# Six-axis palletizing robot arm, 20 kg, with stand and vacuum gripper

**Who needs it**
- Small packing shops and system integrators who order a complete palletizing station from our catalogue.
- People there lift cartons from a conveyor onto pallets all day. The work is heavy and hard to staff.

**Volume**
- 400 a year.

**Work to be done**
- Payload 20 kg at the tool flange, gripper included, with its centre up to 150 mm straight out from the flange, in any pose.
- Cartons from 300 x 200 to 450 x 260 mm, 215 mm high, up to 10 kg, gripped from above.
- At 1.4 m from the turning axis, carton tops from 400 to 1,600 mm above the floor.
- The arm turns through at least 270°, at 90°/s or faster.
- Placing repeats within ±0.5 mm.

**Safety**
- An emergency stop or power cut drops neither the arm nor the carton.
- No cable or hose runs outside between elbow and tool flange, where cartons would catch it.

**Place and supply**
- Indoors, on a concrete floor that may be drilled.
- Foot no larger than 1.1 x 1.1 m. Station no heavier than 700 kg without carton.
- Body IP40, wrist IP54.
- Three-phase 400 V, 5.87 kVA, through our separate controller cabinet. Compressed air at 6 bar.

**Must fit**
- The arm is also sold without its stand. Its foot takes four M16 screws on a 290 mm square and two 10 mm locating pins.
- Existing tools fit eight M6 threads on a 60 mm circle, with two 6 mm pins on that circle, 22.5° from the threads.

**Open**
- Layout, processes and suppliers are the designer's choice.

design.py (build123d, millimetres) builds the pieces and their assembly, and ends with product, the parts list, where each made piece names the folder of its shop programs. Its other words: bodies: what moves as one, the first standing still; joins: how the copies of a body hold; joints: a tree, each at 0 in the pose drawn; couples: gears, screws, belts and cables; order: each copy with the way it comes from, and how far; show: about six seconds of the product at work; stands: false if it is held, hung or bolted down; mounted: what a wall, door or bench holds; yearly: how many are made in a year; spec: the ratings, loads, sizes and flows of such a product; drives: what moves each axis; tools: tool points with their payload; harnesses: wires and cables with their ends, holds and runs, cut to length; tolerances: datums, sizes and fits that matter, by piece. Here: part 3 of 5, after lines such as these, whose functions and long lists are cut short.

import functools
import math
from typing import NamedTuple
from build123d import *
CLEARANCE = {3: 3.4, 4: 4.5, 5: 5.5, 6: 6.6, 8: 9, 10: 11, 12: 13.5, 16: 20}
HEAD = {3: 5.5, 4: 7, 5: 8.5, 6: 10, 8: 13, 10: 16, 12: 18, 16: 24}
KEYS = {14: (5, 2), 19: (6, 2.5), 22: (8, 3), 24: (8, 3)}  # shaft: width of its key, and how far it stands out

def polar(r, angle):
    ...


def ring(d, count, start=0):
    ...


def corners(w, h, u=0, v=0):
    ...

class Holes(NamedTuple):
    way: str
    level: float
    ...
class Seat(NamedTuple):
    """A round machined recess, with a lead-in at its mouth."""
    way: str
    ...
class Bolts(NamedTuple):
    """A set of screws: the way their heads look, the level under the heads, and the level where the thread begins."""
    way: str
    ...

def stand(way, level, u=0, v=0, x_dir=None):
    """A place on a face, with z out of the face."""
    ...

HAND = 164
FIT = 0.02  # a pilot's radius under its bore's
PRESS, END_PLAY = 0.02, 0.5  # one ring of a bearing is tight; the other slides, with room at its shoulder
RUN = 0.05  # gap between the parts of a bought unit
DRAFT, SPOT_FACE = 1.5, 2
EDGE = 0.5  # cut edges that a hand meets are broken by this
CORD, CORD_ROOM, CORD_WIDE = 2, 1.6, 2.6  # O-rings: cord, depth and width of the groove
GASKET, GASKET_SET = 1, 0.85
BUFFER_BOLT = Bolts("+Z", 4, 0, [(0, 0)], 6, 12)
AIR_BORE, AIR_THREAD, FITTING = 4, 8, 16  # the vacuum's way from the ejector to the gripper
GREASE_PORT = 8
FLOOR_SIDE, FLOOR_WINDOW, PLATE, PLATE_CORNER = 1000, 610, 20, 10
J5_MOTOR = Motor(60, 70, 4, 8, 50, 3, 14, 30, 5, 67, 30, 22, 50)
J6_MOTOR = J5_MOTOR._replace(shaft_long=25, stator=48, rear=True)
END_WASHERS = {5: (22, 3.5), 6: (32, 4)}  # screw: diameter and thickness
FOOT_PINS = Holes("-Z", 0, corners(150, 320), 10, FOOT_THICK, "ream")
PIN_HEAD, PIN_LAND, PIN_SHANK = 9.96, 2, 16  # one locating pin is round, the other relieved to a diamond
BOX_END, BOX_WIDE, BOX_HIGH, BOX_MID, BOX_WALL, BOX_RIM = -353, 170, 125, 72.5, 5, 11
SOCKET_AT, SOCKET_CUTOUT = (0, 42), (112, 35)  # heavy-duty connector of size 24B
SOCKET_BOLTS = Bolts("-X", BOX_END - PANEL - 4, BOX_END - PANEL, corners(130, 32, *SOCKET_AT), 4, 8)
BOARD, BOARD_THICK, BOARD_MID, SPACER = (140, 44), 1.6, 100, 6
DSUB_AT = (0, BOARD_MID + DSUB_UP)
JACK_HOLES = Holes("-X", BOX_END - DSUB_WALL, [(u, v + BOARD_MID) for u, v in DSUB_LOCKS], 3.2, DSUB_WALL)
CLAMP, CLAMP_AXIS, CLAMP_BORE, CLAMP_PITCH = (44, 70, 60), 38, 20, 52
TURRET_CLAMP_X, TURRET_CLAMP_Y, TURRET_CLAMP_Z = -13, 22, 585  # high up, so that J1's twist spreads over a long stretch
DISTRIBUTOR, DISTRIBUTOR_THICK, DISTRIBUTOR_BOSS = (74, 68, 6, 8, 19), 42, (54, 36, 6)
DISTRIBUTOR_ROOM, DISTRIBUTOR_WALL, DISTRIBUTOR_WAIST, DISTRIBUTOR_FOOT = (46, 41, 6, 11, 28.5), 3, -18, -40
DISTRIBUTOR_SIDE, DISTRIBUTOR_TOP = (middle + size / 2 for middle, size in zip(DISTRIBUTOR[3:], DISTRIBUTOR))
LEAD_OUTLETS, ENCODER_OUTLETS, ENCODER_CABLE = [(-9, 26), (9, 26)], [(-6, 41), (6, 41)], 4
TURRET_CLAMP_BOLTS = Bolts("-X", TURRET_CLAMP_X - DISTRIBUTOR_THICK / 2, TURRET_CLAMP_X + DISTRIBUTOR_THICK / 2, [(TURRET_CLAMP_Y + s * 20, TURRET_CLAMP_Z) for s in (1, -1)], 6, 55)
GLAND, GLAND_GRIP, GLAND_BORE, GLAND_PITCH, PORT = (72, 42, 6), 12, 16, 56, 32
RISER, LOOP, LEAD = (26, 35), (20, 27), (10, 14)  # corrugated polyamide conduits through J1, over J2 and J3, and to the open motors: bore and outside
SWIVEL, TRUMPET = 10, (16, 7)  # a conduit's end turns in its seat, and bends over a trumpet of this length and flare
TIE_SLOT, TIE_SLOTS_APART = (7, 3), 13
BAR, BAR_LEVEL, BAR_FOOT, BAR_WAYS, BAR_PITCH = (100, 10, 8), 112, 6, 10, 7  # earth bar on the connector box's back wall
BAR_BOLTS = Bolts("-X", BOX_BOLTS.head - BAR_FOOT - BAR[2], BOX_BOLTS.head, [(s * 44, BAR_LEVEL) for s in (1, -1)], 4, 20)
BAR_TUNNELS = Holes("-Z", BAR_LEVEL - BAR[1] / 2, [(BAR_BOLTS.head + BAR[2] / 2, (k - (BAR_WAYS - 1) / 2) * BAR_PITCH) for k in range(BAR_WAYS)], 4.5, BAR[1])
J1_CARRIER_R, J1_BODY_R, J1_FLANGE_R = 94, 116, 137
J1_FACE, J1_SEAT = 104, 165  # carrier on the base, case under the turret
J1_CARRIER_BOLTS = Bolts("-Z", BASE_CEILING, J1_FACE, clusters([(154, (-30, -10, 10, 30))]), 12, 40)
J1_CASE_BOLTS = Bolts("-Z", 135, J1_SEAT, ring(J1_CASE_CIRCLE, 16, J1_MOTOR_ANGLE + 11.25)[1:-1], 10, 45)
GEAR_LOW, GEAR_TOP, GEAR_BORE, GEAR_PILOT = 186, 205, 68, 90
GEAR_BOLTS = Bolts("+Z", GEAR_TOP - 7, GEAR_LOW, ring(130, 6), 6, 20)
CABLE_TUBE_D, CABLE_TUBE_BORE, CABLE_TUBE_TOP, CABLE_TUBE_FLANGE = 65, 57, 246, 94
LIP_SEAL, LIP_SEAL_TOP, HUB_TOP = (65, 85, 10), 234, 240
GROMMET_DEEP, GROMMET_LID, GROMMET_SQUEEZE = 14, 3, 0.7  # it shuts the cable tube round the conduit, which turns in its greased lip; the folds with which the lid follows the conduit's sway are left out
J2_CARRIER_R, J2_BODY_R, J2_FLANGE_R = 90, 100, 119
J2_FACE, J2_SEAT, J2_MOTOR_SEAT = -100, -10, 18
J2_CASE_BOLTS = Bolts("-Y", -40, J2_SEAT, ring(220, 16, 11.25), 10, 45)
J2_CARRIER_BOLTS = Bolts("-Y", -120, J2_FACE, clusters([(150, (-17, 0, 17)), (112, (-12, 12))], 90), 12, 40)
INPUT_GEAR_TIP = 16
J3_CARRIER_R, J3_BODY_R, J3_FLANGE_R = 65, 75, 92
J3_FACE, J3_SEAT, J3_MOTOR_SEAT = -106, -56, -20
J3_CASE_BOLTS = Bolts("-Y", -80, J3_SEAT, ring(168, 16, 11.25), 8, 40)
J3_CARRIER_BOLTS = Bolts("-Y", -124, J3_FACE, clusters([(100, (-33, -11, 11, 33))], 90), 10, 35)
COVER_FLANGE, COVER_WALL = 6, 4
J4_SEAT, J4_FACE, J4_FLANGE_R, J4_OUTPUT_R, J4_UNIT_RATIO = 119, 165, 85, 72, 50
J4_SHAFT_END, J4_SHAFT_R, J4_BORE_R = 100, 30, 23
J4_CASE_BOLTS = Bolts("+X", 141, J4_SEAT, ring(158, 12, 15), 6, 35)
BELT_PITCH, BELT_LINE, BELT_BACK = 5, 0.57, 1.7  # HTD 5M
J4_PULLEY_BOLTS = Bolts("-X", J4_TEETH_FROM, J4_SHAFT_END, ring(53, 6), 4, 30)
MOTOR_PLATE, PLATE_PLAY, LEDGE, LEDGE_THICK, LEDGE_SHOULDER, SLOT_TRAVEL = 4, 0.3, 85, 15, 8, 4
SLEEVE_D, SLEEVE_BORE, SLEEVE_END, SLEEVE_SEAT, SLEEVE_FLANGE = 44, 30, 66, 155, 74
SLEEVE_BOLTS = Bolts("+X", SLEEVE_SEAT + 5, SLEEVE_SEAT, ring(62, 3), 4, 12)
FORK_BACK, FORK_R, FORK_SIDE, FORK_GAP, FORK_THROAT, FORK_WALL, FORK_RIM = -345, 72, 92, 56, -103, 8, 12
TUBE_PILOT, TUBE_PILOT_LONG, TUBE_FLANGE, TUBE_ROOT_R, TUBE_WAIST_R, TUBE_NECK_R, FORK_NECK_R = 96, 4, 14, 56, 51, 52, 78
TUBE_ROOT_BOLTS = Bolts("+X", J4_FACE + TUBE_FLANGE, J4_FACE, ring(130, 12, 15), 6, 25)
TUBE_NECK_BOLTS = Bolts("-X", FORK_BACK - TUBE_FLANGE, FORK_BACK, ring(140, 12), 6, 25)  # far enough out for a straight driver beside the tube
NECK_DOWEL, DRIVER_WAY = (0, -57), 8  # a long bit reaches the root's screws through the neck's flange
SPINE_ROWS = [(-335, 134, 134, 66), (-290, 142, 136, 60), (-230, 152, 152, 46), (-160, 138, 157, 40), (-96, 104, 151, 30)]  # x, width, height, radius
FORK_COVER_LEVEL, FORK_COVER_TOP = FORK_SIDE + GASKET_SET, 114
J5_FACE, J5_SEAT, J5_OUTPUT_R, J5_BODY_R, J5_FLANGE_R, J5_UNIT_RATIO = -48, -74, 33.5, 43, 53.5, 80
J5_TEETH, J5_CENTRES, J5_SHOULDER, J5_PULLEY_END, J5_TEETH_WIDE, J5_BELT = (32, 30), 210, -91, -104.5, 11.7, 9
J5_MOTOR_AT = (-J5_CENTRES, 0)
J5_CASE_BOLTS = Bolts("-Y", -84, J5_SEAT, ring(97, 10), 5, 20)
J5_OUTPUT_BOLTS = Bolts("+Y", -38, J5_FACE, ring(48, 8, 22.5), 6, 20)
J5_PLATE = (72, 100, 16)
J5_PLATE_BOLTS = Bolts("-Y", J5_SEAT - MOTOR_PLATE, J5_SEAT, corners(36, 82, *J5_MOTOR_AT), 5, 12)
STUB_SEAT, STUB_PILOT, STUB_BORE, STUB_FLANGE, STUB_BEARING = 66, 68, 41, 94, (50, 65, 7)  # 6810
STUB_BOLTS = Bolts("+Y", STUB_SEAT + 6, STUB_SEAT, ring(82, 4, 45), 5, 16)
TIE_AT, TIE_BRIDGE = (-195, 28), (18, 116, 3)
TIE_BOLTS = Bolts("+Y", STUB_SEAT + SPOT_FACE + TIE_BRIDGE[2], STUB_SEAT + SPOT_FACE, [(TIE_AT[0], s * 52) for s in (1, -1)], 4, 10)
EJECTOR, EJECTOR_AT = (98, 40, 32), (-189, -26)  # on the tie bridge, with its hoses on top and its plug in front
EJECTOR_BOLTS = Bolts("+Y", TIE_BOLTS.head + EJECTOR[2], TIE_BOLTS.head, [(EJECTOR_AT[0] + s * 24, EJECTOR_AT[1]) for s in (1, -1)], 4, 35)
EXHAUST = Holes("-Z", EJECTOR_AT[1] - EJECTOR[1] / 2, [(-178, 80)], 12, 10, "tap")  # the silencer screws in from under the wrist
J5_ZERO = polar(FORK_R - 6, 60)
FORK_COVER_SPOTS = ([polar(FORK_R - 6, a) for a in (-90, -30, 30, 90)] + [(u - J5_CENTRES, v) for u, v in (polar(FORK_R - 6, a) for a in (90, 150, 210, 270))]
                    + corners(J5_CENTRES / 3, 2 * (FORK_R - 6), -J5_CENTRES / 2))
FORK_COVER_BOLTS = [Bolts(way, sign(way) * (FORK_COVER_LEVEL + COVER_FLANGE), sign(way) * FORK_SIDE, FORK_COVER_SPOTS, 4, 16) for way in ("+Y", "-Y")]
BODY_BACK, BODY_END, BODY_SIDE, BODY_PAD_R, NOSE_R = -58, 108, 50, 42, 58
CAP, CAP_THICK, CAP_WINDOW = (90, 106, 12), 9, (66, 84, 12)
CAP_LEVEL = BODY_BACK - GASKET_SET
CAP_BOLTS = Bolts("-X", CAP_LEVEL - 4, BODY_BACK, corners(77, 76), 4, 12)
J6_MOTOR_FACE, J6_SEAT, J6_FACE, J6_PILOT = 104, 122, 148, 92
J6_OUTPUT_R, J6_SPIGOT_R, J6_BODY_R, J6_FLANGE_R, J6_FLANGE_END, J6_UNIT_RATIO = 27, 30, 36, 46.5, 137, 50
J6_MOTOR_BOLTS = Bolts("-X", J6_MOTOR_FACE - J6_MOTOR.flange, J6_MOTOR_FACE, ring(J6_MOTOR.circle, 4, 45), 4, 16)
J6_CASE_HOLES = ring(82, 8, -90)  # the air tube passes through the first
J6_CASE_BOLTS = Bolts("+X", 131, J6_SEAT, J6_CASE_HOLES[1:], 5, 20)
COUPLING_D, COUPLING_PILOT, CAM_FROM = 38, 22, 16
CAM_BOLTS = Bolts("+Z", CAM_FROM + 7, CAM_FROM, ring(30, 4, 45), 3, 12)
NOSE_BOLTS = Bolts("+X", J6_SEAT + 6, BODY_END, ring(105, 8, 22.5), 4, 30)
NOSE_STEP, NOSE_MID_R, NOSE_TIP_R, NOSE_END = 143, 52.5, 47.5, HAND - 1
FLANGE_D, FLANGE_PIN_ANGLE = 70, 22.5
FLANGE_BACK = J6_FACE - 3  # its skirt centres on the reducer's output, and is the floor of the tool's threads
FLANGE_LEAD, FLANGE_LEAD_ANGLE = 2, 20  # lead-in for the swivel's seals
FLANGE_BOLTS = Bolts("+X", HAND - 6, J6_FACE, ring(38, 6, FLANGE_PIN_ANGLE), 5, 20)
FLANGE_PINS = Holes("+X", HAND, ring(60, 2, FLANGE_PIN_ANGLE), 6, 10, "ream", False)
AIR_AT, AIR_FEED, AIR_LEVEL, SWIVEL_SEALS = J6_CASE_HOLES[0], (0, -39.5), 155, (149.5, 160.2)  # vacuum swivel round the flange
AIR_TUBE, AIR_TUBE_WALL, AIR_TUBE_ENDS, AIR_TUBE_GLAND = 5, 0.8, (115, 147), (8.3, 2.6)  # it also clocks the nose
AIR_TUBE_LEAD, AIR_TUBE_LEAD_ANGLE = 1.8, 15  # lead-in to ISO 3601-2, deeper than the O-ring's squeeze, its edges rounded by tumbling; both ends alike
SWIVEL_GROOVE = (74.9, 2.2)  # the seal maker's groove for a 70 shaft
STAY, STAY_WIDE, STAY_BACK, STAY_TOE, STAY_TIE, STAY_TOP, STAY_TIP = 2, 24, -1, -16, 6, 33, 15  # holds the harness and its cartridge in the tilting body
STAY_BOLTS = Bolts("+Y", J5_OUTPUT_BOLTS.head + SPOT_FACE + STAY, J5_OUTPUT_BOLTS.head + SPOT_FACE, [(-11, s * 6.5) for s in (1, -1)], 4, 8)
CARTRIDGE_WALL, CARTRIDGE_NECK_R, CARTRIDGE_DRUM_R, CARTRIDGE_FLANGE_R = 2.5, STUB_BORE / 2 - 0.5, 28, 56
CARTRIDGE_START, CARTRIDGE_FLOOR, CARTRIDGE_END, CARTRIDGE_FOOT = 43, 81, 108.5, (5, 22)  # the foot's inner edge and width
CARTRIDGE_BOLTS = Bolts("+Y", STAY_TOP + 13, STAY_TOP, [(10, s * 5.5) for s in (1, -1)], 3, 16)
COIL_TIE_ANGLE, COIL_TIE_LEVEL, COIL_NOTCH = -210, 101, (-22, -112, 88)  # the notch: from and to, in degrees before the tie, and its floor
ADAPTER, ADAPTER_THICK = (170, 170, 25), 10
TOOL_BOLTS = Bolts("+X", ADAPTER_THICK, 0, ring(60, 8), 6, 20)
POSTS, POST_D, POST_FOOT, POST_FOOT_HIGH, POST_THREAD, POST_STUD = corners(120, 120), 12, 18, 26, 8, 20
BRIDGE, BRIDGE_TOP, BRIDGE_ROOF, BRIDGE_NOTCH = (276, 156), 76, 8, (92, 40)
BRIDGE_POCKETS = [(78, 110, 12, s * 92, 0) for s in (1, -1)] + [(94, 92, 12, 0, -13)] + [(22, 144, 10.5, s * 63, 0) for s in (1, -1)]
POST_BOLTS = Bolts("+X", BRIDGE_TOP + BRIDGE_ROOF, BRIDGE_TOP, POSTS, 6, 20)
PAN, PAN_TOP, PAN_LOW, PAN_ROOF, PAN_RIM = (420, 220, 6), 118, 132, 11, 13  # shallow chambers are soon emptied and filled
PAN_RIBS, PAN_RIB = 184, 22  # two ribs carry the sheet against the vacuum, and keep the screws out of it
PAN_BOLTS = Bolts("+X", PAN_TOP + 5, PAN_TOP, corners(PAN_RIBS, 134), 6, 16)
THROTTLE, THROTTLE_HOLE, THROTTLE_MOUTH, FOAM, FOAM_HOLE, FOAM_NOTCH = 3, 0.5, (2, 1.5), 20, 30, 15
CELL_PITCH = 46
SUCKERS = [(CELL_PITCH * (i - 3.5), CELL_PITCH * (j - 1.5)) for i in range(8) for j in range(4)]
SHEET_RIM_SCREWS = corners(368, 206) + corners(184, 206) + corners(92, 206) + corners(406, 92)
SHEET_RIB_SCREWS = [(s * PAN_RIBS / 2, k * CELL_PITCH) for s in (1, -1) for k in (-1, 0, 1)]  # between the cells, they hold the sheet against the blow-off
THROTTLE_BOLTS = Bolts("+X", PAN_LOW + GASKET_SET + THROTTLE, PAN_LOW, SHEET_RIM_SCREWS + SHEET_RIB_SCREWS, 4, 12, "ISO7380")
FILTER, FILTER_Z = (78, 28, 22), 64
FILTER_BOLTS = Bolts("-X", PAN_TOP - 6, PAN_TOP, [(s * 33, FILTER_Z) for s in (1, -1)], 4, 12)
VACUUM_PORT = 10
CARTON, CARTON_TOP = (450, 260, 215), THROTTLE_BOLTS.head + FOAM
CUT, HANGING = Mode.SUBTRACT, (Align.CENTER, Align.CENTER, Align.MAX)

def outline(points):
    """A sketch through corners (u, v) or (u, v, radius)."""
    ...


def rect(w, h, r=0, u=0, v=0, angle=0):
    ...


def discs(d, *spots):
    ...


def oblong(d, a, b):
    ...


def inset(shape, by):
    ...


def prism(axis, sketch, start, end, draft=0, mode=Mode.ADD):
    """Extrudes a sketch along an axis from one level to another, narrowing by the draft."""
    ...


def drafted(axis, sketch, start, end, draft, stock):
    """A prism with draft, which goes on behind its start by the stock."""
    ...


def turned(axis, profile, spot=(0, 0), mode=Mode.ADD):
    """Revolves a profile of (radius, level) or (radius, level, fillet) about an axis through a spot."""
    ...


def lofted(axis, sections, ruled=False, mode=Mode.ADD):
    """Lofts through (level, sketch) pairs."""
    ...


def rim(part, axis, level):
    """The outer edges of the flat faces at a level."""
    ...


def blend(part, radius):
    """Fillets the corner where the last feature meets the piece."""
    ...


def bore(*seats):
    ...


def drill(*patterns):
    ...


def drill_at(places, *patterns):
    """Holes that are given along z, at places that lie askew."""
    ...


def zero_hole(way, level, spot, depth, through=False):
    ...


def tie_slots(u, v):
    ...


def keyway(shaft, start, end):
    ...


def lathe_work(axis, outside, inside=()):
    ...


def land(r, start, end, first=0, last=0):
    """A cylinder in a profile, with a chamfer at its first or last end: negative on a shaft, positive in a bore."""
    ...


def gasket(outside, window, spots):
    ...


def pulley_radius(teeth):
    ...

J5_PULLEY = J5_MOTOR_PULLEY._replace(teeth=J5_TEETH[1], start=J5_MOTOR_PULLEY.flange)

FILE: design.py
def fork_outline(by=0):
    return oblong(2 * (FORK_R - by), J5_MOTOR_AT, (0, 0))


def wrist_housing_skin(stock=0):
    with BuildPart() as skin:
        prism("Y", fork_outline(), -FORK_SIDE - stock, FORK_SIDE + stock)
        lofted("X", [(x, rect(w, h, r)) for x, w, h, r in SPINE_ROWS])
        turned("X", [(0, FORK_BACK - stock), (FORK_NECK_R, FORK_BACK - stock), (FORK_NECK_R, FORK_BACK + 17, 4), (60, FORK_BACK + 30), (0, FORK_BACK + 30)])
        prism("Z", rect(200, 2 * FORK_GAP, 10, FORK_THROAT + 100), -100, 100, mode=CUT)
    return skin.part


def wrist_housing_room():
    with BuildPart() as room:
        prism("Y", fork_outline(FORK_WALL), J5_SEAT + 9, STUB_SEAT - FORK_WALL)
        prism("X", rect(200, 200), FORK_THROAT - FORK_WALL, 100, mode=CUT)
        fillet(room.edges(), 5)
        turned("X", [(0, FORK_BACK - 10), (45, FORK_BACK - 10), (45, FORK_BACK + 14), (57, FORK_BACK + 28, 10), (55, -235), (0, -235)])
        prism("Y", fork_outline(FORK_RIM), J5_SEAT - 2, -FORK_SIDE - 10)
        prism("Y", fork_outline(FORK_RIM), STUB_SEAT + 2, FORK_SIDE + 10)
        prism("Y", discs(2 * J5_BODY_R - 6), J5_SEAT - 5, 0)
        prism("Y", discs(STUB_PILOT - 6), 0, STUB_SEAT + 5)
        prism("Y", rect(78, 66, 6, 3 - J5_CENTRES), J5_SEAT - 5, 0)  # window for the motor
        prism("Y", rect(134, 92, 30, -J5_CENTRES + 22), 0, STUB_SEAT + 5)  # window for the harness
    return room.part


J5_PLATE_FACE = (J5_PLATE[0] + SLOT_TRAVEL + 2, J5_PLATE[1] + 2, J5_PLATE[2], *J5_MOTOR_AT)

WRIST_HOUSING_SEATS = [Seat("-Y", J5_SEAT - 2, 2 * J5_FLANGE_R + 5, 2), Seat("-Y", J5_SEAT, 2 * J5_BODY_R, -J5_SEAT - FORK_GAP + 1, 0.8), Seat("+Y", STUB_SEAT + 2, STUB_FLANGE + 4, 2),
                       Seat("+Y", STUB_SEAT, STUB_PILOT, STUB_SEAT - FORK_GAP + 1, 0.8), Seat("-X", FORK_BACK, TUBE_PILOT, TUBE_PILOT_LONG + 1, 0.8)]
WRIST_HOUSING_HOLES = [J5_CASE_BOLTS.tapped(), J5_PLATE_BOLTS.tapped(9), STUB_BOLTS.tapped(STUB_SEAT - FORK_GAP), TIE_BOLTS.tapped(FORK_WALL + SPOT_FACE), TUBE_NECK_BOLTS.tapped(),
                       *(b.tapped() for b in FORK_COVER_BOLTS), zero_hole("+Y", FORK_SIDE, J5_ZERO, FORK_SIDE - FORK_GAP, True), Holes("-Z", -FORK_R, EXHAUST.spots, CLEARANCE[EXHAUST.d], FORK_RIM)]
NECK_SLOT, NECK_SLOT_DEEP = (6 + FIT, 9, 2.5, *NECK_DOWEL), 8  # the dowel only clocks the housing


def make_wrist_housing():
    skin, room = wrist_housing_skin(), wrist_housing_room()
    with BuildPart() as housing:
        add(skin)
        add(room, mode=CUT)
        belt_side, *_, harness_side = housing.faces().filter_by(Plane.XZ).sort_by(Axis.Y)
        chamfer([*belt_side.edges(), *harness_side.edges(), *rim(housing, "X", FORK_BACK)], EDGE)
        prism("Y", rect(*J5_PLATE_FACE), J5_SEAT, J5_SEAT - 3, mode=CUT)
        prism("X", rect(*NECK_SLOT), FORK_BACK, FORK_BACK + NECK_SLOT_DEEP, mode=CUT)
        bore(*WRIST_HOUSING_SEATS)
        drill(*WRIST_HOUSING_HOLES)
    return housing.part


def make_tie_bridge():
    with BuildPart() as bridge:  # holds the harness and the ejector
        x, (w, h), (back, front) = TIE_AT[0], (side / 2 for side in TIE_BRIDGE[:2]), (EJECTOR_AT[0] + s * 31 for s in (-1, 1))
        prism("Y", outline([(x + w, h, 5), (x - w, h, 5), (x - w, -14, 4), (back, -14, 5), (back, -h, 8), (front, -h, 5), (front, -14, 5), (x + w, -14, 4)]), TIE_BOLTS.joint, TIE_BOLTS.head)
        prism("Y", tie_slots(*TIE_AT), TIE_BOLTS.joint, TIE_BOLTS.head, mode=CUT)
        drill(TIE_BOLTS.clear(), EJECTOR_BOLTS.tapped(TIE_BRIDGE[2]))
    return bridge.part


def wrist_cover_skin(stock=0):
    with BuildPart() as skin:
        drafted("Y", fork_outline(), FORK_COVER_LEVEL, FORK_COVER_TOP, 5, stock)
        fillet(rim(skin, "Y", FORK_COVER_TOP), 7)
        for u, v in FORK_COVER_SPOTS:  # notches for the screw heads
            out = Vector(u - min(max(u, -J5_CENTRES), 0), v).normalized() * 12
            prism("Y", oblong(12, (u, v), (u + out.X, v + out.Y)), FORK_COVER_TOP + 1, FORK_COVER_BOLTS[0].head + SPOT_FACE, 3, CUT)
        for spot in (J5_MOTOR_AT, (0, 0)):  # raised rings over the pulleys
            turned("Y", [(30, FORK_COVER_TOP - 1), (47, FORK_COVER_TOP - 1), (44, FORK_COVER_TOP + 2), (33, FORK_COVER_TOP + 2)], spot)
        prism("Y", oblong(40, (75 - J5_CENTRES, 0), (-75, 0)), FORK_COVER_TOP - 1, FORK_COVER_TOP + 1.5, 30)
    return skin.part


def wrist_cover_room():
    with BuildPart() as room:
        prism("Y", fork_outline(14), FORK_COVER_LEVEL - 5, FORK_COVER_TOP - COVER_WALL, 5)
        fillet(rim(room, "Y", FORK_COVER_TOP - COVER_WALL), 4)
    return room.part


WRIST_COVER_HOLES = FORK_COVER_BOLTS[0].clear(SPOT_FACE)


def make_wrist_cover():
    skin, room = wrist_cover_skin(), wrist_cover_room()
    with BuildPart() as cover:
        add(skin)
        add(room, mode=CUT)
        chamfer(rim(cover, "Y", FORK_COVER_LEVEL), EDGE)
        drill(WRIST_COVER_HOLES)
    return cover.part


def make_wrist_gasket():
    return gasket(fork_outline(0.3), fork_outline(FORK_RIM), FORK_COVER_SPOTS)


# ---------------------------------------------------------------- wrist
STUB_TIP = BODY_SIDE - STUB_BEARING[2] - 1
J5_STUB = (land((STUB_BEARING[0] - FIT) / 2, STUB_TIP, BODY_SIDE + END_PLAY, -0.8) + land(STUB_BEARING[0] / 2 + 2, BODY_SIDE + END_PLAY, FORK_GAP) + land(STUB_PILOT / 2 - FIT, FORK_GAP, STUB_SEAT, -0.8)
           + land(STUB_FLANGE / 2, STUB_SEAT, STUB_BOLTS.head, -0.5, -0.5), land(STUB_BORE / 2, STUB_TIP, STUB_BOLTS.head, 2, 6))


def make_j5_stub():
    with BuildPart() as stub:
        lathe_work("Y", *J5_STUB)
        drill(STUB_BOLTS.clear())
    return stub.part


def tilting_body_skin(stock=0):
    with BuildPart() as skin:
        half = [(BODY_BACK - 14, 52, 8), (-30, 68, 40), (38, 68, 14), (60, 40, 14)]
        for side in (1, -1):
            prism("Y", outline([*half, *[(x, -z, r) for x, z, r in half[::-1]]]), 0, side * (BODY_SIDE - 2), DRAFT)
            fillet(rim(skin, "Y", side * (BODY_SIDE - 2)), 5)
        for side in (1, -1):
            prism("Y", discs(2 * BODY_PAD_R), side * (BODY_SIDE - 3), side * (BODY_SIDE + stock), 5)
        turned("X", [(0, 44), (45, 44), (52, 56, 12), (52, 80, 30), (NOSE_R, 95, 12), (NOSE_R, BODY_END + stock), (0, BODY_END + stock)])
        blend(skin, 4)
        prism("X", rect(200, 200), BODY_BACK - stock, -100, mode=CUT)
    return skin.part


def tilting_body_room():
    with BuildPart() as room:
        half = [(BODY_BACK + 13, 54, 6), (-28, 60, 30), (34, 60, 10), (52, 36, 10)]
        prism("Y", outline([*half, *[(x, -z, r) for x, z, r in half[::-1]]]), J5_OUTPUT_BOLTS.head + SPOT_FACE, 39)
        fillet(rim(room, "Y", J5_OUTPUT_BOLTS.head + SPOT_FACE) + rim(room, "Y", 39), 4)
        turned("X", [(0, 42), (34, 42), (45.5, 60, 10), (45.5, 78), (47.5, 86), (47.5, 97), (43, 102), (43, BODY_END + 10), (0, BODY_END + 10)])
        prism("X", rect(*CAP_WINDOW), BODY_BACK - 10, 0)
        prism("X", rect(42, 87, 10), 30, 66)  # way for the J6 motor's sockets and the hose
    return room.part


TILTING_BODY_SEATS = [Seat("-Y", -BODY_SIDE, 2 * J5_OUTPUT_R, BODY_SIDE + J5_FACE, 0.5), Seat("+Y", BODY_SIDE, STUB_BEARING[1] - PRESS, STUB_BEARING[2], 0.5),
                      Seat("+Y", BODY_SIDE - STUB_BEARING[2], 61, 5), Seat("+X", BODY_END, J6_PILOT, 10, 0.5)]
TILTING_BODY_HOLES = [J5_OUTPUT_BOLTS.clear(SPOT_FACE), NOSE_BOLTS.tapped(), CAP_BOLTS.tapped(), STAY_BOLTS.tapped(), zero_hole("+Y", BODY_SIDE - 2, J5_ZERO, 5)]


def make_tilting_body():
    skin, room = tilting_body_skin(), tilting_body_room()
    with BuildPart() as body:
        add(skin)
        add(room, mode=CUT)
        bore(*TILTING_BODY_SEATS)
        drill(*TILTING_BODY_HOLES)
    return body.part


def make_tie_bracket():
    with BuildPart() as bracket:
        floor, top, inner, under = STAY_BOLTS.joint, STAY_BOLTS.head, STAY_BACK - STAY, STAY_TOP - STAY
        prism("Z", outline([(STAY_TOE, floor), (STAY_BACK, floor, 2 * STAY), (STAY_BACK, under, STAY), (STAY_TIP, under), (STAY_TIP, STAY_TOP), (inner, STAY_TOP, 2 * STAY),
                            (inner, top, STAY), (STAY_TOE, top)]), -STAY_WIDE / 2, STAY_WIDE / 2)
        prism("X", tie_slots(STAY_TIE, 0), inner, STAY_BACK, mode=CUT)
        drill(STAY_BOLTS.clear(), CARTRIDGE_BOLTS.tapped(STAY))
    return bracket.part


def make_cable_cartridge():
    neck, drum, wall, under = CARTRIDGE_NECK_R, CARTRIDGE_DRUM_R, CARTRIDGE_WALL, CARTRIDGE_FLOOR - CARTRIDGE_WALL
    (edge, wide), (near, far, notch_floor) = CARTRIDGE_FOOT, COIL_NOTCH
    with BuildPart() as cartridge:
        prism("Y", rect(neck, wide, 2, edge + neck / 2), CARTRIDGE_BOLTS.joint, CARTRIDGE_BOLTS.head)
        prism("Y", discs(2 * neck), CARTRIDGE_BOLTS.joint, CARTRIDGE_BOLTS.head, mode=Mode.INTERSECT)
        lathe_work("Y", [*land(neck, CARTRIDGE_START, STUB_SEAT, -0.5), (drum, under), *land(CARTRIDGE_FLANGE_R, under, CARTRIDGE_FLOOR, 0, -1), (drum, CARTRIDGE_FLOOR, 2), (drum, CARTRIDGE_END)],
                   [(neck - wall, CARTRIDGE_START, 1), (neck - wall, STUB_SEAT + 1, 10), (drum - wall, under + 1, 10), (drum - wall, CARTRIDGE_END)])
        prism("Y", Rot(0, 0, COIL_TIE_ANGLE) * outline([(0, 0), polar(2 * drum, near), polar(2 * drum, far)]), notch_floor, CARTRIDGE_END, mode=CUT)
        prism("Y", discs(wall - 0.1, *(polar(drum - wall / 2, COIL_TIE_ANGLE + a) for a in (near, far))), notch_floor, CARTRIDGE_END)  # round edges
        for level in (COIL_TIE_LEVEL - TIE_SLOTS_APART / 2, COIL_TIE_LEVEL + TIE_SLOTS_APART / 2):
            prism("Y", Rot(0, 0, COIL_TIE_ANGLE) * rect(4 * wall, TIE_SLOT[0], 0, drum), level - TIE_SLOT[1] / 2, level + TIE_SLOT[1] / 2, mode=CUT)
        drill(CARTRIDGE_BOLTS.clear())
    return cartridge.part


CAP_BEVEL = 1
WRIST_CAP_HOLES = CAP_BOLTS.clear(CAP_THICK - 4)


def make_wrist_cap():
    with BuildPart() as cap:
        prism("X", rect(*CAP), CAP_LEVEL, CAP_LEVEL - CAP_THICK)
        chamfer(rim(cap, "X", CAP_LEVEL - CAP_THICK), CAP_BEVEL)
        drill(WRIST_CAP_HOLES)
    return cap.part


def make_cap_gasket():
    return gasket(rect(*CAP), rect(*CAP_WINDOW), CAP_BOLTS.spots)


J6_MOTOR_FLANGE = (land(J6_PILOT / 2 - FIT, J6_MOTOR_FACE, BODY_END, -0.5) + land(NOSE_R, BODY_END, J6_SEAT, -0.5, -0.5),
                   land(J6_MOTOR.pilot / 2, J6_MOTOR_FACE, J6_SEAT - 6, 0.5) + land(J6_SPIGOT_R, J6_SEAT - 6, J6_SEAT, 0, 0.5))
J6_MOTOR_FLANGE_HOLES = [Holes("+X", J6_SEAT, NOSE_BOLTS.spots, CLEARANCE[4], J6_SEAT - BODY_END), J6_CASE_BOLTS.tapped(), J6_MOTOR_BOLTS.tapped(),
                         Holes("-X", J6_MOTOR_FACE, [AIR_FEED], AIR_THREAD, 8, "tap", False), Holes("+X", J6_SEAT, [AIR_AT], AIR_TUBE + 0.2, 9, through=False, sunk=AIR_TUBE_GLAND)]


def make_j6_motor_flange():
    with BuildPart() as flange:
        lathe_work("X", *J6_MOTOR_FLANGE)
        drill(*J6_MOTOR_FLANGE_HOLES)
    return flange.part


COUPLING_END = J6_MOTOR.shaft_long + 0.5
J6_COUPLING = (land(COUPLING_D / 2, J6_MOTOR.shoulder, CAM_FROM, -0.5, -0.5) + land(COUPLING_PILOT / 2 - FIT, CAM_FROM, COUPLING_END, 0, -0.5),
               land(J6_MOTOR.shaft / 2, J6_MOTOR.shoulder, COUPLING_END, 0.4, 0.4))


def make_j6_coupling():
    with BuildPart() as coupling:
        lathe_work("Z", *J6_COUPLING)
        keyway(J6_MOTOR.shaft, J6_MOTOR.shoulder, COUPLING_END)
        drill(CAM_BOLTS.tapped())
    return coupling.part


NOSE_BORE_R = FLANGE_D / 2 + 0.15
NOSE = (land(NOSE_R, J6_SEAT, NOSE_BOLTS.head, -0.5, -0.5) + land(NOSE_MID_R, NOSE_BOLTS.head, NOSE_STEP, 0, -2) + land(NOSE_TIP_R, NOSE_STEP, NOSE_END, 0, -1.5),
        land(J6_FLANGE_R, J6_SEAT, J6_FLANGE_END + 0.1, 0.5) + land(J6_BODY_R + 0.5, J6_FLANGE_END + 0.1, 145) + land(NOSE_BORE_R, 145, NOSE_END, 0.8))
NOSE_GROOVES = [(level, SWIVEL_GROOVE[1], SWIVEL_GROOVE[0] / 2) for level in SWIVEL_SEALS] + [(AIR_LEVEL, AIR_BORE, 43.5)]  # middle, width, radius
NOSE_HOLES = [Holes("-X", J6_SEAT, NOSE_BOLTS.spots, CLEARANCE[4], NOSE_BOLTS.head - J6_SEAT),
              Holes("-X", J6_FLANGE_END, [AIR_AT], AIR_BORE, AIR_LEVEL - 1 - J6_FLANGE_END, through=False, sunk=(AIR_TUBE + 0.05, AIR_TUBE_ENDS[1] - J6_FLANGE_END)),
              zero_hole("+Y", NOSE_TIP_R, (NOSE_STEP + 5, 0), 5)]  # a gauge on the flange's dowels is pinned here
NOSE_VENT, NOSE_VENT_WAY = stand("+Z", NOSE_TIP_R, 146.3), Holes("+Z", 0, [(0, 0)], 2, 13)  # airs the room between the swivel and the reducer's seal


def make_nose():
    with BuildPart() as nose:
        lathe_work("X", *NOSE)
        for level, width, r in NOSE_GROOVES:
            prism("X", discs(2 * r), level - width / 2, level + width / 2, mode=CUT)
        prism("X", discs(HEAD[4] + 1, *NOSE_BOLTS.spots), NOSE_BOLTS.head, NOSE_STEP, mode=CUT)
        drill(*NOSE_HOLES)
        drill_at([NOSE_VENT], NOSE_VENT_WAY)
    return nose.part


AIR_TUBE_TIP_R = AIR_TUBE / 2 - AIR_TUBE_LEAD * math.tan(math.radians(AIR_TUBE_LEAD_ANGLE))
AIR_TUBE_LEADS = [[(AIR_TUBE_TIP_R, tip), (AIR_TUBE / 2, tip + inward * AIR_TUBE_LEAD)] for tip, inward in zip(AIR_TUBE_ENDS, (1, -1))]


def make_air_tube():
    with BuildPart() as tube:
        lathe_work("X", AIR_TUBE_LEADS[0] + AIR_TUBE_LEADS[1][::-1], land(AIR_TUBE / 2 - AIR_TUBE_WALL, *AIR_TUBE_ENDS))
    return tube.part


FLANGE_FACE_R = FLANGE_D / 2 - FLANGE_LEAD * math.tan(math.radians(FLANGE_LEAD_ANGLE))
TOOL_FLANGE = (land(FLANGE_D / 2, FLANGE_BACK, HAND - FLANGE_LEAD, -0.5) + [(FLANGE_FACE_R, HAND)],
               land(J6_OUTPUT_R, FLANGE_BACK, J6_FACE, 0.4) + [(0, J6_FACE), (0, HAND)])
TOOL_FLANGE_HOLES = [Holes("+X", HAND, TOOL_BOLTS.spots, 6, 15, "tap", False), FLANGE_PINS, FLANGE_BOLTS.clear(HAND - FLANGE_BOLTS.head),
                     Holes("+X", HAND, [(0, 0)], 6, 12, through=False, sunk=(14.4, CORD_ROOM))]
FLANGE_AIR_WAY = Rot(FLANGE_PIN_ANGLE + 90, 0, 0) * stand("+Y", FLANGE_D / 2, AIR_LEVEL)
AIR_MOUTH = 5  # countersunk, so that the inner seal passes over it unhurt


def make_tool_flange():
    with BuildPart() as flange:
        lathe_work("X", *TOOL_FLANGE)
        drill(*TOOL_FLANGE_HOLES)
        with Locations(FLANGE_AIR_WAY):
            CounterSinkHole(AIR_BORE / 2, AIR_MOUTH / 2, FLANGE_D / 2, 90)
    return flange.part


# ---------------------------------------------------------------- gripper
ADAPTER_HOLES = [TOOL_BOLTS.clear(), *(Holes("+X", ADAPTER_THICK, spots, d, ADAPTER_THICK, kind) for spots, d, kind in
                                       ((FLANGE_PINS.spots[:1], FLANGE_PINS.d, "ream"), (POSTS, CLEARANCE[POST_THREAD], "drill"), ([(0, 0)], AIR_THREAD, "tap")))]
DOWEL_SLOT = (FLANGE_PINS.d + 4, FLANGE_PINS.d + FIT, 2.5, *FLANGE_PINS.spots[1], FLANGE_PIN_ANGLE)  # the second dowel only clocks the plate


def make_adapter_plate():
    with BuildPart() as plate:
        prism("X", rect(*ADAPTER), 0, ADAPTER_THICK)
        prism("X", rect(*DOWEL_SLOT), 0, ADAPTER_THICK, mode=CUT)
        drill(*ADAPTER_HOLES)
    return plate.part


POST_TIP = ADAPTER_THICK - POST_STUD
POST = (land(POST_THREAD / 2, POST_TIP, ADAPTER_THICK, -1) + land(POST_D / 2, ADAPTER_THICK, BRIDGE_TOP - POST_FOOT_HIGH)
        + land(POST_FOOT / 2, BRIDGE_TOP - POST_FOOT_HIGH, BRIDGE_TOP, -2, -0.5))
POST_RELIEF = (3, 3.1)  # width and radius at the thread's end
POST_END_THREAD = POST_BOLTS._replace(spots=[(0, 0)]).tapped()


def make_post():
    with BuildPart() as post:
        lathe_work("X", POST)
        width, r = POST_RELIEF
        turned("X", [(r, ADAPTER_THICK - width), (POST_D, ADAPTER_THICK - width), (POST_D, ADAPTER_THICK), (r, ADAPTER_THICK)], mode=CUT)
        drill(POST_END_THREAD)
    return post.part


def bridge_outline():
    (w, h), (notch, back) = (side / 2 for side in BRIDGE), BRIDGE_NOTCH
    half = [(w, -h, 5), (w, h, 5), (notch / 2, h, 3), (notch / 2, back, 9)]
    return outline([*half, *[(-u, v, r) for u, v, r in half[::-1]]])


BRIDGE_HOLES = [POST_BOLTS.clear(), PAN_BOLTS.tapped()]


def make_gripper_bridge():
    with BuildPart() as bridge:
        prism("X", bridge_outline(), BRIDGE_TOP, PAN_TOP)
        chamfer(bridge.edges().filter_by(Plane.YZ), EDGE)
        for pocket in BRIDGE_POCKETS:
            prism("X", rect(*pocket), POST_BOLTS.head, PAN_TOP, mode=CUT)
        drill(*BRIDGE_HOLES)
    return bridge.part


END_CHAMBER = (PAN[0] - PAN_RIBS - PAN_RIB) / 2 - PAN_RIM
CHAMBERS = [(END_CHAMBER if k else PAN_RIBS - PAN_RIB, PAN[1] - 2 * PAN_RIM, 12, k * (PAN_RIBS + PAN_RIB + END_CHAMBER) / 2) for k in (-1, 0, 1)]
CROSS_WAYS = [(PAN_RIB + 30, 24, 11, side * PAN_RIBS / 2, CELL_PITCH / 2) for side in (1, -1)]  # between two screws of a rib
SUCTION_PLATE_HOLES = [PAN_BOLTS.clear(PAN_LOW - PAN_BOLTS.head), THROTTLE_BOLTS.tapped(), FILTER_BOLTS.tapped(), Holes("-X", PAN_TOP, [(0, FILTER_Z)], VACUUM_PORT, PAN_ROOF)]


def make_suction_plate():
    with BuildPart() as plate:
        prism("X", rect(*PAN), PAN_TOP, PAN_LOW)
        chamfer(plate.edges().filter_by(Plane.YZ), EDGE)
        for pocket in CHAMBERS + CROSS_WAYS:
            prism("X", rect(*pocket), PAN_TOP + PAN_ROOF, PAN_LOW, mode=CUT)
        drill(*SUCTION_PLATE_HOLES)
    return plate.part


def make_suction_gasket():
    return gasket(rect(*PAN), Sketch([rect(*chamber).face() for chamber in CHAMBERS]), THROTTLE_BOLTS.spots)


THROTTLES = Holes("-X", THROTTLE_BOLTS.head - THROTTLE, SUCKERS, THROTTLE_HOLE, THROTTLE)
THROTTLE_MOUTHS = Holes(THROTTLES.way, THROTTLES.level, SUCKERS, *THROTTLE_MOUTH, through=False)  # they leave the fine drill a short way


def make_throttle_sheet():
    with BuildPart() as sheet:
        prism("X", rect(*PAN), PAN_LOW + GASKET_SET, THROTTLE_BOLTS.head)
        chamfer(sheet.edges().filter_by(Plane.YZ), EDGE)
        drill(THROTTLE_BOLTS.clear(), THROTTLES)
        drill_at([stand(THROTTLES.way, THROTTLES.level, *spot) for spot in SUCKERS], THROTTLE_MOUTHS)
    return sheet.part


def make_foam_pad():
    with BuildPart() as pad:
        prism("X", rect(*PAN), THROTTLE_BOLTS.head, CARTON_TOP)
        for spot in SHEET_RIM_SCREWS:  # notches for the screw heads
            prism("X", rect(FOAM_NOTCH, FOAM_NOTCH, 0, *spot), THROTTLE_BOLTS.head, CARTON_TOP, mode=CUT)
        drill(Holes("+X", CARTON_TOP, SUCKERS, FOAM_HOLE, FOAM), Holes("+X", CARTON_TOP, SHEET_RIB_SCREWS, FOAM_NOTCH, FOAM))
    return pad.part


# ---------------------------------------------------------------- bought: servo motors
def shaft_end(shaft, start, end, screw):
    """The key and the tapped centre of a shaft along z."""
    width, proud = KEYS[shaft]
    prism("X", oblong(width - FIT, (0, start + 1 + width / 2), (0, end - 1 - width / 2)), shaft / 2 - 2, shaft / 2 + proud)
    drill(shaft_thread(end, screw))


def shaft_thread(end, screw):
    return Holes("+Z", end, [(0, 0)], screw, 2 * screw + 2, "tap", False)


def motor_outline(m):
    groove = m.side / math.sqrt(2) - (m.circle - HEAD[m.screw]) / 2 + 2
    with BuildSketch(mode=Mode.PRIVATE) as sketch:
        Rectangle(m.side, m.side)
        with Locations(*corners(m.side, m.side)):
            Circle(groove, mode=CUT)
    return sketch.sketch


def motor_housing(m):
    with BuildPart() as housing:
        prism("Z", rect(m.side, m.side, m.side / 6), 0, -m.flange)
        prism("Z", motor_outline(m), -m.flange, -m.stator)
        lathe_work("Z", land(m.pilot / 2 - FIT, 0, m.pilot_high, 0, -0.5))
        journal, gap = m.shaft / 2 + 2 + RUN, 0.3 * m.side + 0.5
        turned("Z", [(0, m.pilot_high), (journal, m.pilot_high), (journal, -m.flange), (gap, -m.flange), (gap, 8 - m.stator), (journal, 8 - m.stator), (journal, -m.stator), (0, -m.stator)], mode=CUT)
        drill(Holes("+Z", 0, ring(m.circle, 4, 45), CLEARANCE[m.screw], m.flange))
    return housing.part


def motor_rotor(m):
    with BuildPart() as rotor:
        journal, disc, tail = m.shaft / 2 + 2, -m.stator - m.brake / 2, -m.stator - m.brake - 8
        lathe_work("Z", land(0.2 * m.encoder_d, tail - 1, tail) + land(4, tail, disc - 2) + land(0.3 * m.side, disc - 2, disc + 2) + land(journal, disc + 2, 8 - m.stator + RUN)
                   + land(0.3 * m.side, 8 - m.stator + RUN, -m.flange - RUN) + land(journal, -m.flange - RUN, m.shoulder) + land(m.shaft / 2 - 0.01, m.shoulder, m.shaft_long, 0, -0.5))
        shaft_end(m.shaft, m.shoulder, m.shaft_long, m.end_screw)
    return rotor.part


def motor_socket(mouth, start, round_d):
    if round_d:
        prism("X", rect(round_d + 6, round_d + 6, 2, 0, mouth[2]), start - 4, start + 2)
    prism("X", discs(round_d, (0, mouth[2])) if round_d else rect(15, 11, 1, 0, mouth[2]), start - 3, mouth[0])


def motor_brake(m):
    with BuildPart() as brake:
        disc = -m.stator - m.brake / 2
        prism("Z", inset(motor_outline(m), 1), -m.stator, -m.stator - m.brake)
        if not m.rear:
            motor_socket(m.power_socket, m.side / 2, 26 * m.sealed)
        prism("Z", discs(m.shaft + 6), -m.stator, -m.stator - m.brake, mode=CUT)
        prism("Z", discs(0.6 * m.side + 2), disc - 2.2, disc + 2.2, mode=CUT)
    return brake.part


def motor_encoder(m):
    with BuildPart() as encoder:
        start = -m.stator - m.brake
        turned("Z", [(0, start), (m.encoder_d / 2, start), (m.encoder_d / 2, start - m.encoder, 4), (0, start - m.encoder)])
        if m.rear:
            prism("Z", rect(24, 34, 3, m.side / 2 - 2), start, -m.length)
        else:
            motor_socket(m.encoder_socket, m.encoder_d / 2, 13 if m.sealed else 9)
        prism("Z", discs(0.4 * m.encoder_d + 2), start, start - 12, mode=CUT)
    return encoder.part


# ---------------------------------------------------------------- bought: reducers, each as case, output and input
class Cycloid(NamedTuple):
    """Levels rise from the carrier's face to the case's spigot."""
    axis: str
    carrier_r: float
    body_r: float
    flange_r: float
    nose: float
    spigot: float
    case_bolts: Bolts
    carrier_bolts: Bolts
    inside: list
    cords: tuple


J1_REDUCER = Cycloid("Z", J1_CARRIER_R, J1_BODY_R, J1_FLANGE_R, 112, 180, J1_CASE_BOLTS, J1_CARRIER_BOLTS,
                     land(33.5, J1_FACE, 140) + land(50 + RUN, 140, 150) + land(45 + RUN, 150, 172), (178, 90))
J2_REDUCER = Cycloid("Y", J2_CARRIER_R, J2_BODY_R, J2_FLANGE_R, -88, -5, J2_CASE_BOLTS, J2_CARRIER_BOLTS, land(21, J2_FACE, -25) + land(75, -25, -7), (170, 60))
J3_REDUCER = Cycloid("Y", J3_CARRIER_R, J3_BODY_R, J3_FLANGE_R, -97, -50, J3_CASE_BOLTS, J3_CARRIER_BOLTS, land(21, J3_FACE, -60) + land(55, -60, -52), (118, 60))


def pin_ring(c):
    return c.nose + 12, c.spigot - 20


def cycloid_case(c):
    with BuildPart() as case:
        (low, high), b = pin_ring(c), c.case_bolts
        lathe_work(c.axis, land(c.body_r, c.nose, b.head, -1) + land(c.flange_r, b.head, b.joint, -0.5, -0.5) + land(c.body_r - FIT, b.joint, c.spigot, 0, -1),
                   land(c.carrier_r + RUN, c.nose, low) + land(c.carrier_r - 5, low, high) + land(c.carrier_r + RUN, high, c.spigot))
        drill(b.clear())
    return case.part


def cycloid_carrier(c):
    with BuildPart() as carrier:
        (low, high), face = pin_ring(c), c.carrier_bolts.joint
        lathe_work(c.axis, land(c.carrier_r - FIT, face, low - RUN, -0.5) + land(c.carrier_r - 5.5, low - RUN, high + RUN) + land(c.carrier_r - FIT, high + RUN, c.inside[-1][1]), c.inside)
        for r in (d / 2 for d in c.cords):
            turned(c.axis, [(r, face), (r + CORD_WIDE, face), (r + CORD_WIDE, face + CORD_ROOM), (r, face + CORD_ROOM)], mode=CUT)
        drill(c.carrier_bolts.tapped())
    return carrier.part


def j1_input_sleeve():
    with BuildPart() as sleeve:
        lathe_work("Z", land(50, 140 + RUN, 150 - RUN) + land(45, 150 - RUN, 174) + land(73, 174, GEAR_LOW) + land(GEAR_PILOT / 2 - FIT, GEAR_LOW, GEAR_LOW + 3, 0, -0.5),
                   land(GEAR_BORE / 2, 140 + RUN, GEAR_LOW + 3))
        drill(GEAR_BOLTS.tapped(12))
    return sleeve.part


def input_gear_bolt(m):
    return Bolts("+Z", m.shaft_long + INPUT_GEAR_TIP - 9, m.shaft_long, [(0, 0)], 8, 20)


def input_gear(m):
    with BuildPart() as gear:
        tip, bolt = m.shaft_long + INPUT_GEAR_TIP, input_gear_bolt(m)
        lathe_work("Z", land(20, m.shoulder, tip, -1, -1), land(m.shaft / 2, m.shoulder, m.shaft_long + 1, 0.5) + land(4.5, m.shaft_long + 1, bolt.head) + land(7, bolt.head, tip))
        keyway(m.shaft, m.shoulder, m.shaft_long)
    return gear.part


def j4_circular_spline():
    with BuildPart() as case:
        front, r = J4_CASE_BOLTS.head, J4_OUTPUT_R + RUN
        lathe_work("X", land(48, 107, J4_SEAT, -1) + land(J4_FLANGE_R - FIT, J4_SEAT, front, -0.5, -0.5),
                   land(J4_SHAFT_R + RUN, 107, 124) + land(r, 124, 131) + land(r - 3, 131, 135) + land(r, 135, front))
        drill(J4_CASE_BOLTS.clear())
    return case.part

def j4_flexspline():
    with BuildPart() as output:
        lathe_work("X", land(J4_OUTPUT_R, 124.5, 131 - RUN) + land(J4_OUTPUT_R - 3.5, 131 - RUN, 135 + RUN) + land(J4_OUTPUT_R, 135 + RUN, J4_FACE, 0, -0.8),
                   land(48, 124.5, 143) + land(J4_BORE_R, 143, SLEEVE_SEAT) + land(TUBE_PILOT / 2, SLEEVE_SEAT, J4_FACE, 0, 0.5))
        drill(TUBE_ROOT_BOLTS.tapped(), SLEEVE_BOLTS.tapped())
    return output.part


def j4_wave_generator():
    with BuildPart() as shaft:
        lathe_work("X", land(J4_SHAFT_R - FIT, J4_SHAFT_END, 124 + RUN, -0.3) + land(47.8, 124 + RUN, 143 - RUN), land(J4_BORE_R, J4_SHAFT_END, 143 - RUN))
        drill(J4_PULLEY_BOLTS.tapped())
    return shaft.part


def j5_circular_spline():
    with BuildPart() as case:
        back, r = J5_CASE_BOLTS.head, J5_OUTPUT_R + RUN
        lathe_work("Y", land(37, -90, back, -1) + land(J5_FLANGE_R, back, J5_SEAT, -0.5, -0.5) + land(J5_BODY_R - FIT, J5_SEAT, -55, 0, -0.8),
                   land(9 + RUN, -90, -86) + land(r, -86, -66) + land(r - 2.5, -66, -62) + land(r, -62, -55))
        drill(J5_CASE_BOLTS.clear())
    return case.part


def j5_flexspline():
    with BuildPart() as output:
        r = J5_OUTPUT_R - FIT
        lathe_work("Y", land(r, -85, -66 - RUN) + land(r - 3, -66 - RUN, -62 + RUN) + land(r, -62 + RUN, J5_FACE, 0, -0.5), land(32, -85, -69) + land(0, -69, J5_FACE))
        drill(J5_OUTPUT_BOLTS.tapped())
    return output.part


def j5_wave_generator():
    with BuildPart() as shaft:
        lathe_work("Z", land(9, -5 + RUN, -1) + land(31.8, -1, 12 - RUN) + land(9, 12 - RUN, J5_PULLEY.start) + land(J5_PULLEY.shaft / 2 - 0.01, J5_PULLEY.start, J5_MOTOR.shaft_long, 0, -0.5))
        shaft_end(J5_PULLEY.shaft, J5_PULLEY.start, J5_MOTOR.shaft_long, J5_MOTOR.end_screw)
    return shaft.part


def j6_circular_spline():
    with BuildPart() as case:
        r = J6_OUTPUT_R + RUN
        lathe_work("X", land(J6_SPIGOT_R - FIT, J6_SEAT - 5, J6_SEAT, -0.5) + land(J6_FLANGE_R - FIT, J6_SEAT, J6_FLANGE_END) + land(J6_BODY_R, J6_FLANGE_END, 144, 0, -0.5),
                   land(r, J6_SEAT - 5, 138) + land(r - 2, 138, 141) + land(r, 141, 144))
        drill(J6_CASE_BOLTS._replace(spots=J6_CASE_HOLES).clear(J6_FLANGE_END - J6_CASE_BOLTS.head))
    return case.part


def j6_flexspline():
    with BuildPart() as output:
        r = J6_OUTPUT_R - FIT
        lathe_work("X", land(r, 119, 138 - RUN) + land(r - 2.5, 138 - RUN, 141 + RUN) + land(r, 141 + RUN, J6_FACE, 0, -0.4), land(25.5, 119, 135) + land(0, 135, J6_FACE))
        drill(FLANGE_BOLTS.tapped(12))
    return output.part


def j6_wave_generator():
    with BuildPart() as cam:
        lathe_work("Z", land(25.3, CAM_FROM, CAM_BOLTS.head, -0.5, -0.5), land(COUPLING_PILOT / 2, CAM_FROM, CAM_BOLTS.head, 0.5))
        drill(CAM_BOLTS.clear())
    return cam.part


# ---------------------------------------------------------------- bought: standard parts and small units
@functools.cache
def screw(norm, d, length):
    with BuildPart() as bolt:
        tip, button = min(0.12 * d, 0.6), norm == "ISO7380"
        head = [(0.95 * d, 0), (0.95 * d, 0.1 * d), (0.8 * d, 0.3 * d), (0.4 * d, 0.55 * d)] if button else land(HEAD[d] / 2, 0, d, 0, -0.1 * d)
        if norm == "ISO10642":
            lathe_work("Z", land(d / 2, -length, -0.62 * d, -tip) + [(1.12 * d, 0)])
            prism("Z", outline(ring(0.7 * d, 6)), 0, -0.44 * d, mode=CUT)
        else:
            lathe_work("Z", land(d / 2, -length, 0, -tip) + head)
            prism("Z", outline(ring((0.7 if button else 0.9) * d, 6)), head[-1][1], 0.45 * head[-1][1], mode=CUT)
    return bolt.part


@functools.cache
def washer(inside, outside, thick):
    with BuildPart() as disc:
        lathe_work("Z", land(outside / 2, 0, thick), land(inside / 2, 0, thick))
    return disc.part


def end_washer(d):
    outside, thick = END_WASHERS[d]
    with BuildPart() as disc:
        lathe_work("Z", land(outside / 2, 0, thick, 0, -0.5), land(d / 2 + 0.2, 0, thick - 0.62 * d + 0.2) + [(1.12 * d, thick)])
    return disc.part


def bearing_ring(size, inner):
    d, outside, wide = size
    middle = (d + outside) / 2
    with BuildPart() as race:
        track = [(middle / 2, 0), (middle / 2, wide / 4), (middle / 2 - 1.5, wide / 2), (middle / 2, 3 * wide / 4), (middle / 2, wide)]
        lathe_work("Z", track, land(d / 2, 0, wide, 0.5, 0.5)) if inner else lathe_work("Z", land(outside / 2, 0, wide, -0.5, -0.5), [(r + FIT, z) for r, z in track])
    return race.part


@functools.cache
def o_ring(inside):
    with BuildPart() as seal:
        Torus((inside + CORD) / 2, CORD / 2)
    return seal.part


def lip_seal():
    shaft, outside, wide = LIP_SEAL
    with BuildPart() as seal:
        lathe_work("Z", land(outside / 2, 0, wide, 0, -0.5), [(outside / 2 - 2, 0), (outside / 2 - 2, wide - 2), (shaft / 2 + 3, wide - 2), (shaft / 2 + 3, 2), (shaft / 2 - 0.3, 3), (shaft / 2 + 1, wide)])
    return seal.part


def dowel(d, length):
    with BuildPart() as pin:
        lathe_work("Z", land(d / 2, 0, length, -0.6, -0.6))
    return pin.part


def locating_pin(diamond):
    with BuildPart() as pin:
        lathe_work("Z", land((FOOT_PINS.d + PRESS) / 2, -PIN_SHANK, 0, -0.6) + land(PIN_HEAD / 2, 0, 10, 0, -2))
        for side in (1, -1) if diamond else ():
            prism("Z", outline([(side * PIN_LAND / 2, 5), (side * 3.5, 0), (side * PIN_LAND / 2, -5), (side * 6, -5), (side * 6, 5)]), 0, 10, mode=CUT)
    return pin.part


def swivel_seal():
    with BuildPart() as seal:  # the PTFE ring and the rubber ring behind it as one solid
        lathe_work("Z", land(SWIVEL_GROOVE[0] / 2 + 0.25, -1, 1, -0.6, -0.6), land(FLANGE_D / 2 - 0.1, -1, 1, 0.3, 0.3))
    return seal.part


def hexagon(flats):
    return outline(ring(flats / math.cos(math.radians(30)), 6))


def anchor_bolt():
    with BuildPart() as bolt:  # without its shank in the concrete
        lathe_work("Z", land(8, -PLATE, 0) + land(15, 0, 3))
        prism("Z", hexagon(24), 3, 13)
    return bolt.part


def post_nut():
    with BuildPart() as nut:
        prism("Z", hexagon(13), 0, 6.8)
        drill(Holes("+Z", 6.8, [(0, 0)], POST_THREAD, 6.8))
    return nut.part


def stop_buffer(d, high):
    with BuildPart() as buffer:
        turned("Z", [(0, 0), (d / 2, 0), (d / 2, high, 3), (0, high)])
        drill(BUFFER_BOLT.clear(high - BUFFER_BOLT.head))
    return buffer.part


def grease_fitting(nipple):
    with BuildPart() as fitting:
        lathe_work("Z", land(GREASE_PORT / 2, -7, 0, -0.6) + ([(2.5, 0), (2.5, 7), (3.25, 8.5), (2, 11)] if nipple else []))
        prism("Z", hexagon(10), 0, 4)
    return fitting.part


def belt(teeth, centres, wide):
    with BuildPart() as band:  # without its teeth
        for more, mode in ((BELT_BACK, Mode.ADD), (0, CUT)):
            a, b = (pulley_radius(n) + more for n in teeth)
            turn = math.degrees(math.acos((b - a) / centres))
            (bx, by), (ax, ay) = polar(b, turn), polar(a, turn)
            with BuildSketch():
                with BuildLine():
                    ThreePointArc((bx, by), (-b, 0), (bx, -by))
                    Line((bx, -by), (centres + ax, -ay))
                    ThreePointArc((centres + ax, -ay), (centres + a, 0), (centres + ax, ay))
                    Line((centres + ax, ay), (bx, by))
                make_face()
            extrude(amount=wide / 2, both=True, mode=mode)
    return band.part


def cable_clamp():
    with BuildPart() as clamp:  # two halves and their rubber as one solid
        long, wide, high = CLAMP
        prism("Z", rect(long, wide, 4), 0, high)
        turned("X", [(0, -long / 2), *land(CLAMP_BORE / 2, -long / 2, 0, 3, 2), *land(RISER[1] / 2, 0, long / 2, 0, 2), (0, long / 2)], (0, CLAMP_AXIS), CUT)
        drill(Holes("+Z", high, [(0, s * CLAMP_PITCH / 2) for s in (1, -1)], CLEARANCE[6], high))
    return clamp.part


def trumpet(start, floor):
    """A collar along z in which a loop's conduit ends on a floor."""
    (long, flare), r, seat = TRUMPET, LOOP[1] / 2, floor + SWIVEL
    lathe_work("Z", [(r + 4.5, start), (r + 4.5, seat + long / 2, 10), (r + flare + 2, seat + long - 2), (r + flare + 2, seat + long)])
    turned("Z", [(0, floor), (r, floor), (r, seat + long / 2, 25), (r + flare, seat + long), (0, seat + long)], mode=CUT)


def conduit_distributor():
    with BuildPart() as body:  # two halves and their rubber as one solid
        half, r = DISTRIBUTOR_THICK / 2, RISER[1] / 2
        prism("X", rect(*DISTRIBUTOR), -half, half)
        lathe_work("Z", land(half - 0.5, DISTRIBUTOR_FOOT, 0, -0.5))
        trumpet(DISTRIBUTOR_TOP, DISTRIBUTOR_TOP)
        prism("X", rect(*DISTRIBUTOR_ROOM), DISTRIBUTOR_WALL - half, half - DISTRIBUTOR_WALL, mode=CUT)
        turned("Z", [(0, DISTRIBUTOR_FOOT), *land(r, DISTRIBUTOR_FOOT, DISTRIBUTOR_WAIST, 1), *land(CLAMP_BORE / 2, DISTRIBUTOR_WAIST, DISTRIBUTOR_TOP, 2), (0, DISTRIBUTOR_TOP)], mode=CUT)
        drill(Holes("+X", half, [(y - TURRET_CLAMP_Y, 0) for y, _ in TURRET_CLAMP_BOLTS.spots], CLEARANCE[6], 2 * half),
              Holes("+Y", DISTRIBUTOR_SIDE, LEAD_OUTLETS, LEAD[1], GLAND_GRIP), Holes("+Y", DISTRIBUTOR_SIDE, ENCODER_OUTLETS, ENCODER_CABLE, GLAND_GRIP))
    return body.part


def cable_gland():
    with BuildPart() as gland:  # two halves and their rubber as one solid
        prism("Z", rect(GLAND[0], GLAND[1], 18), 0, GLAND[2])
        trumpet(GLAND[2], GLAND_GRIP)
        turned("Z", [(0, 0), *land(GLAND_BORE / 2, 0, GLAND_GRIP, 2), (0, GLAND_GRIP)], mode=CUT)
        drill(Holes("+Z", GLAND[2], [(s * GLAND_PITCH / 2, 0) for s in (1, -1)], CLEARANCE[5], GLAND[2]))
    return gland.part


def tube_grommet():
    with BuildPart() as grommet:
        r = CABLE_TUBE_BORE / 2 + GROMMET_SQUEEZE
        lathe_work("Z", land(r, -GROMMET_DEEP, 0, -1.5) + land(CABLE_TUBE_D / 2, 0, GROMMET_LID, 0, -1), land(r - 3, -GROMMET_DEEP, 0) + land(RISER[1] / 2, 0, GROMMET_LID, 1, 1))
    return grommet.part


def earth_bar():
    with BuildPart() as bar:
        front, back = BAR_BOLTS.head, BAR_BOLTS.head + BAR[2]
        prism("X", rect(*BAR[:2], 0, 0, BAR_LEVEL), front, back)
        prism("X", discs(BAR[1] - 1, *BAR_BOLTS.spots), back, BAR_BOLTS.joint)
        prism("X", discs(BAR_PITCH - 1.5, *((y, BAR_LEVEL) for _, y in BAR_TUNNELS.spots)), front, front - 3)  # its terminal screws
        drill(BAR_BOLTS.clear(), BAR_TUNNELS)
    return bar.part


SOCKET_BACK = BOX_END + 8


def power_socket():
    with BuildPart() as socket:
        prism("X", rect(140, 43, 4, *SOCKET_AT), SOCKET_BOLTS.joint, SOCKET_BOLTS.head)
        prism("X", rect(120, 43, 4, *SOCKET_AT), SOCKET_BOLTS.head, SOCKET_BOLTS.head - 24)
        prism("X", rect(112, 35, 2, *SOCKET_AT), SOCKET_BOLTS.head - 12, SOCKET_BOLTS.head - 24, mode=CUT)
        prism("X", rect(111, 34, 3, *SOCKET_AT), SOCKET_BOLTS.joint, SOCKET_BACK)
        drill(SOCKET_BOLTS.clear())
    return socket.part


JACK_THREADS = Holes("-X", BOX_END, JACK_HOLES.spots, 3, 5, "tap")


def signal_socket():
    with BuildPart() as socket:  # without its contacts
        prism("X", rect(53, 12.5, 1, *DSUB_AT), BOX_END, BOX_END + SPACER)
        prism("X", Pos(*DSUB_AT) * outline([(-19.6, -3.95, 2), (19.6, -3.95, 2), (18.2, 3.95, 2), (-18.2, 3.95, 2)]), BOX_END, BOX_END - 6.2)
        prism("X", discs(3.1, *JACK_HOLES.spots), BOX_END + SPACER, BOX_END + SPACER + 3)  # board locks
        drill(JACK_THREADS)
    return socket.part


def jack_post():
    with BuildPart() as post:
        prism("Z", hexagon(5), 0, 4.7)
        prism("Z", discs(3), 0, -5.5)
        drill(Holes("+Z", 4.7, [(0, 0)], 2.8, 4))
    return post.part
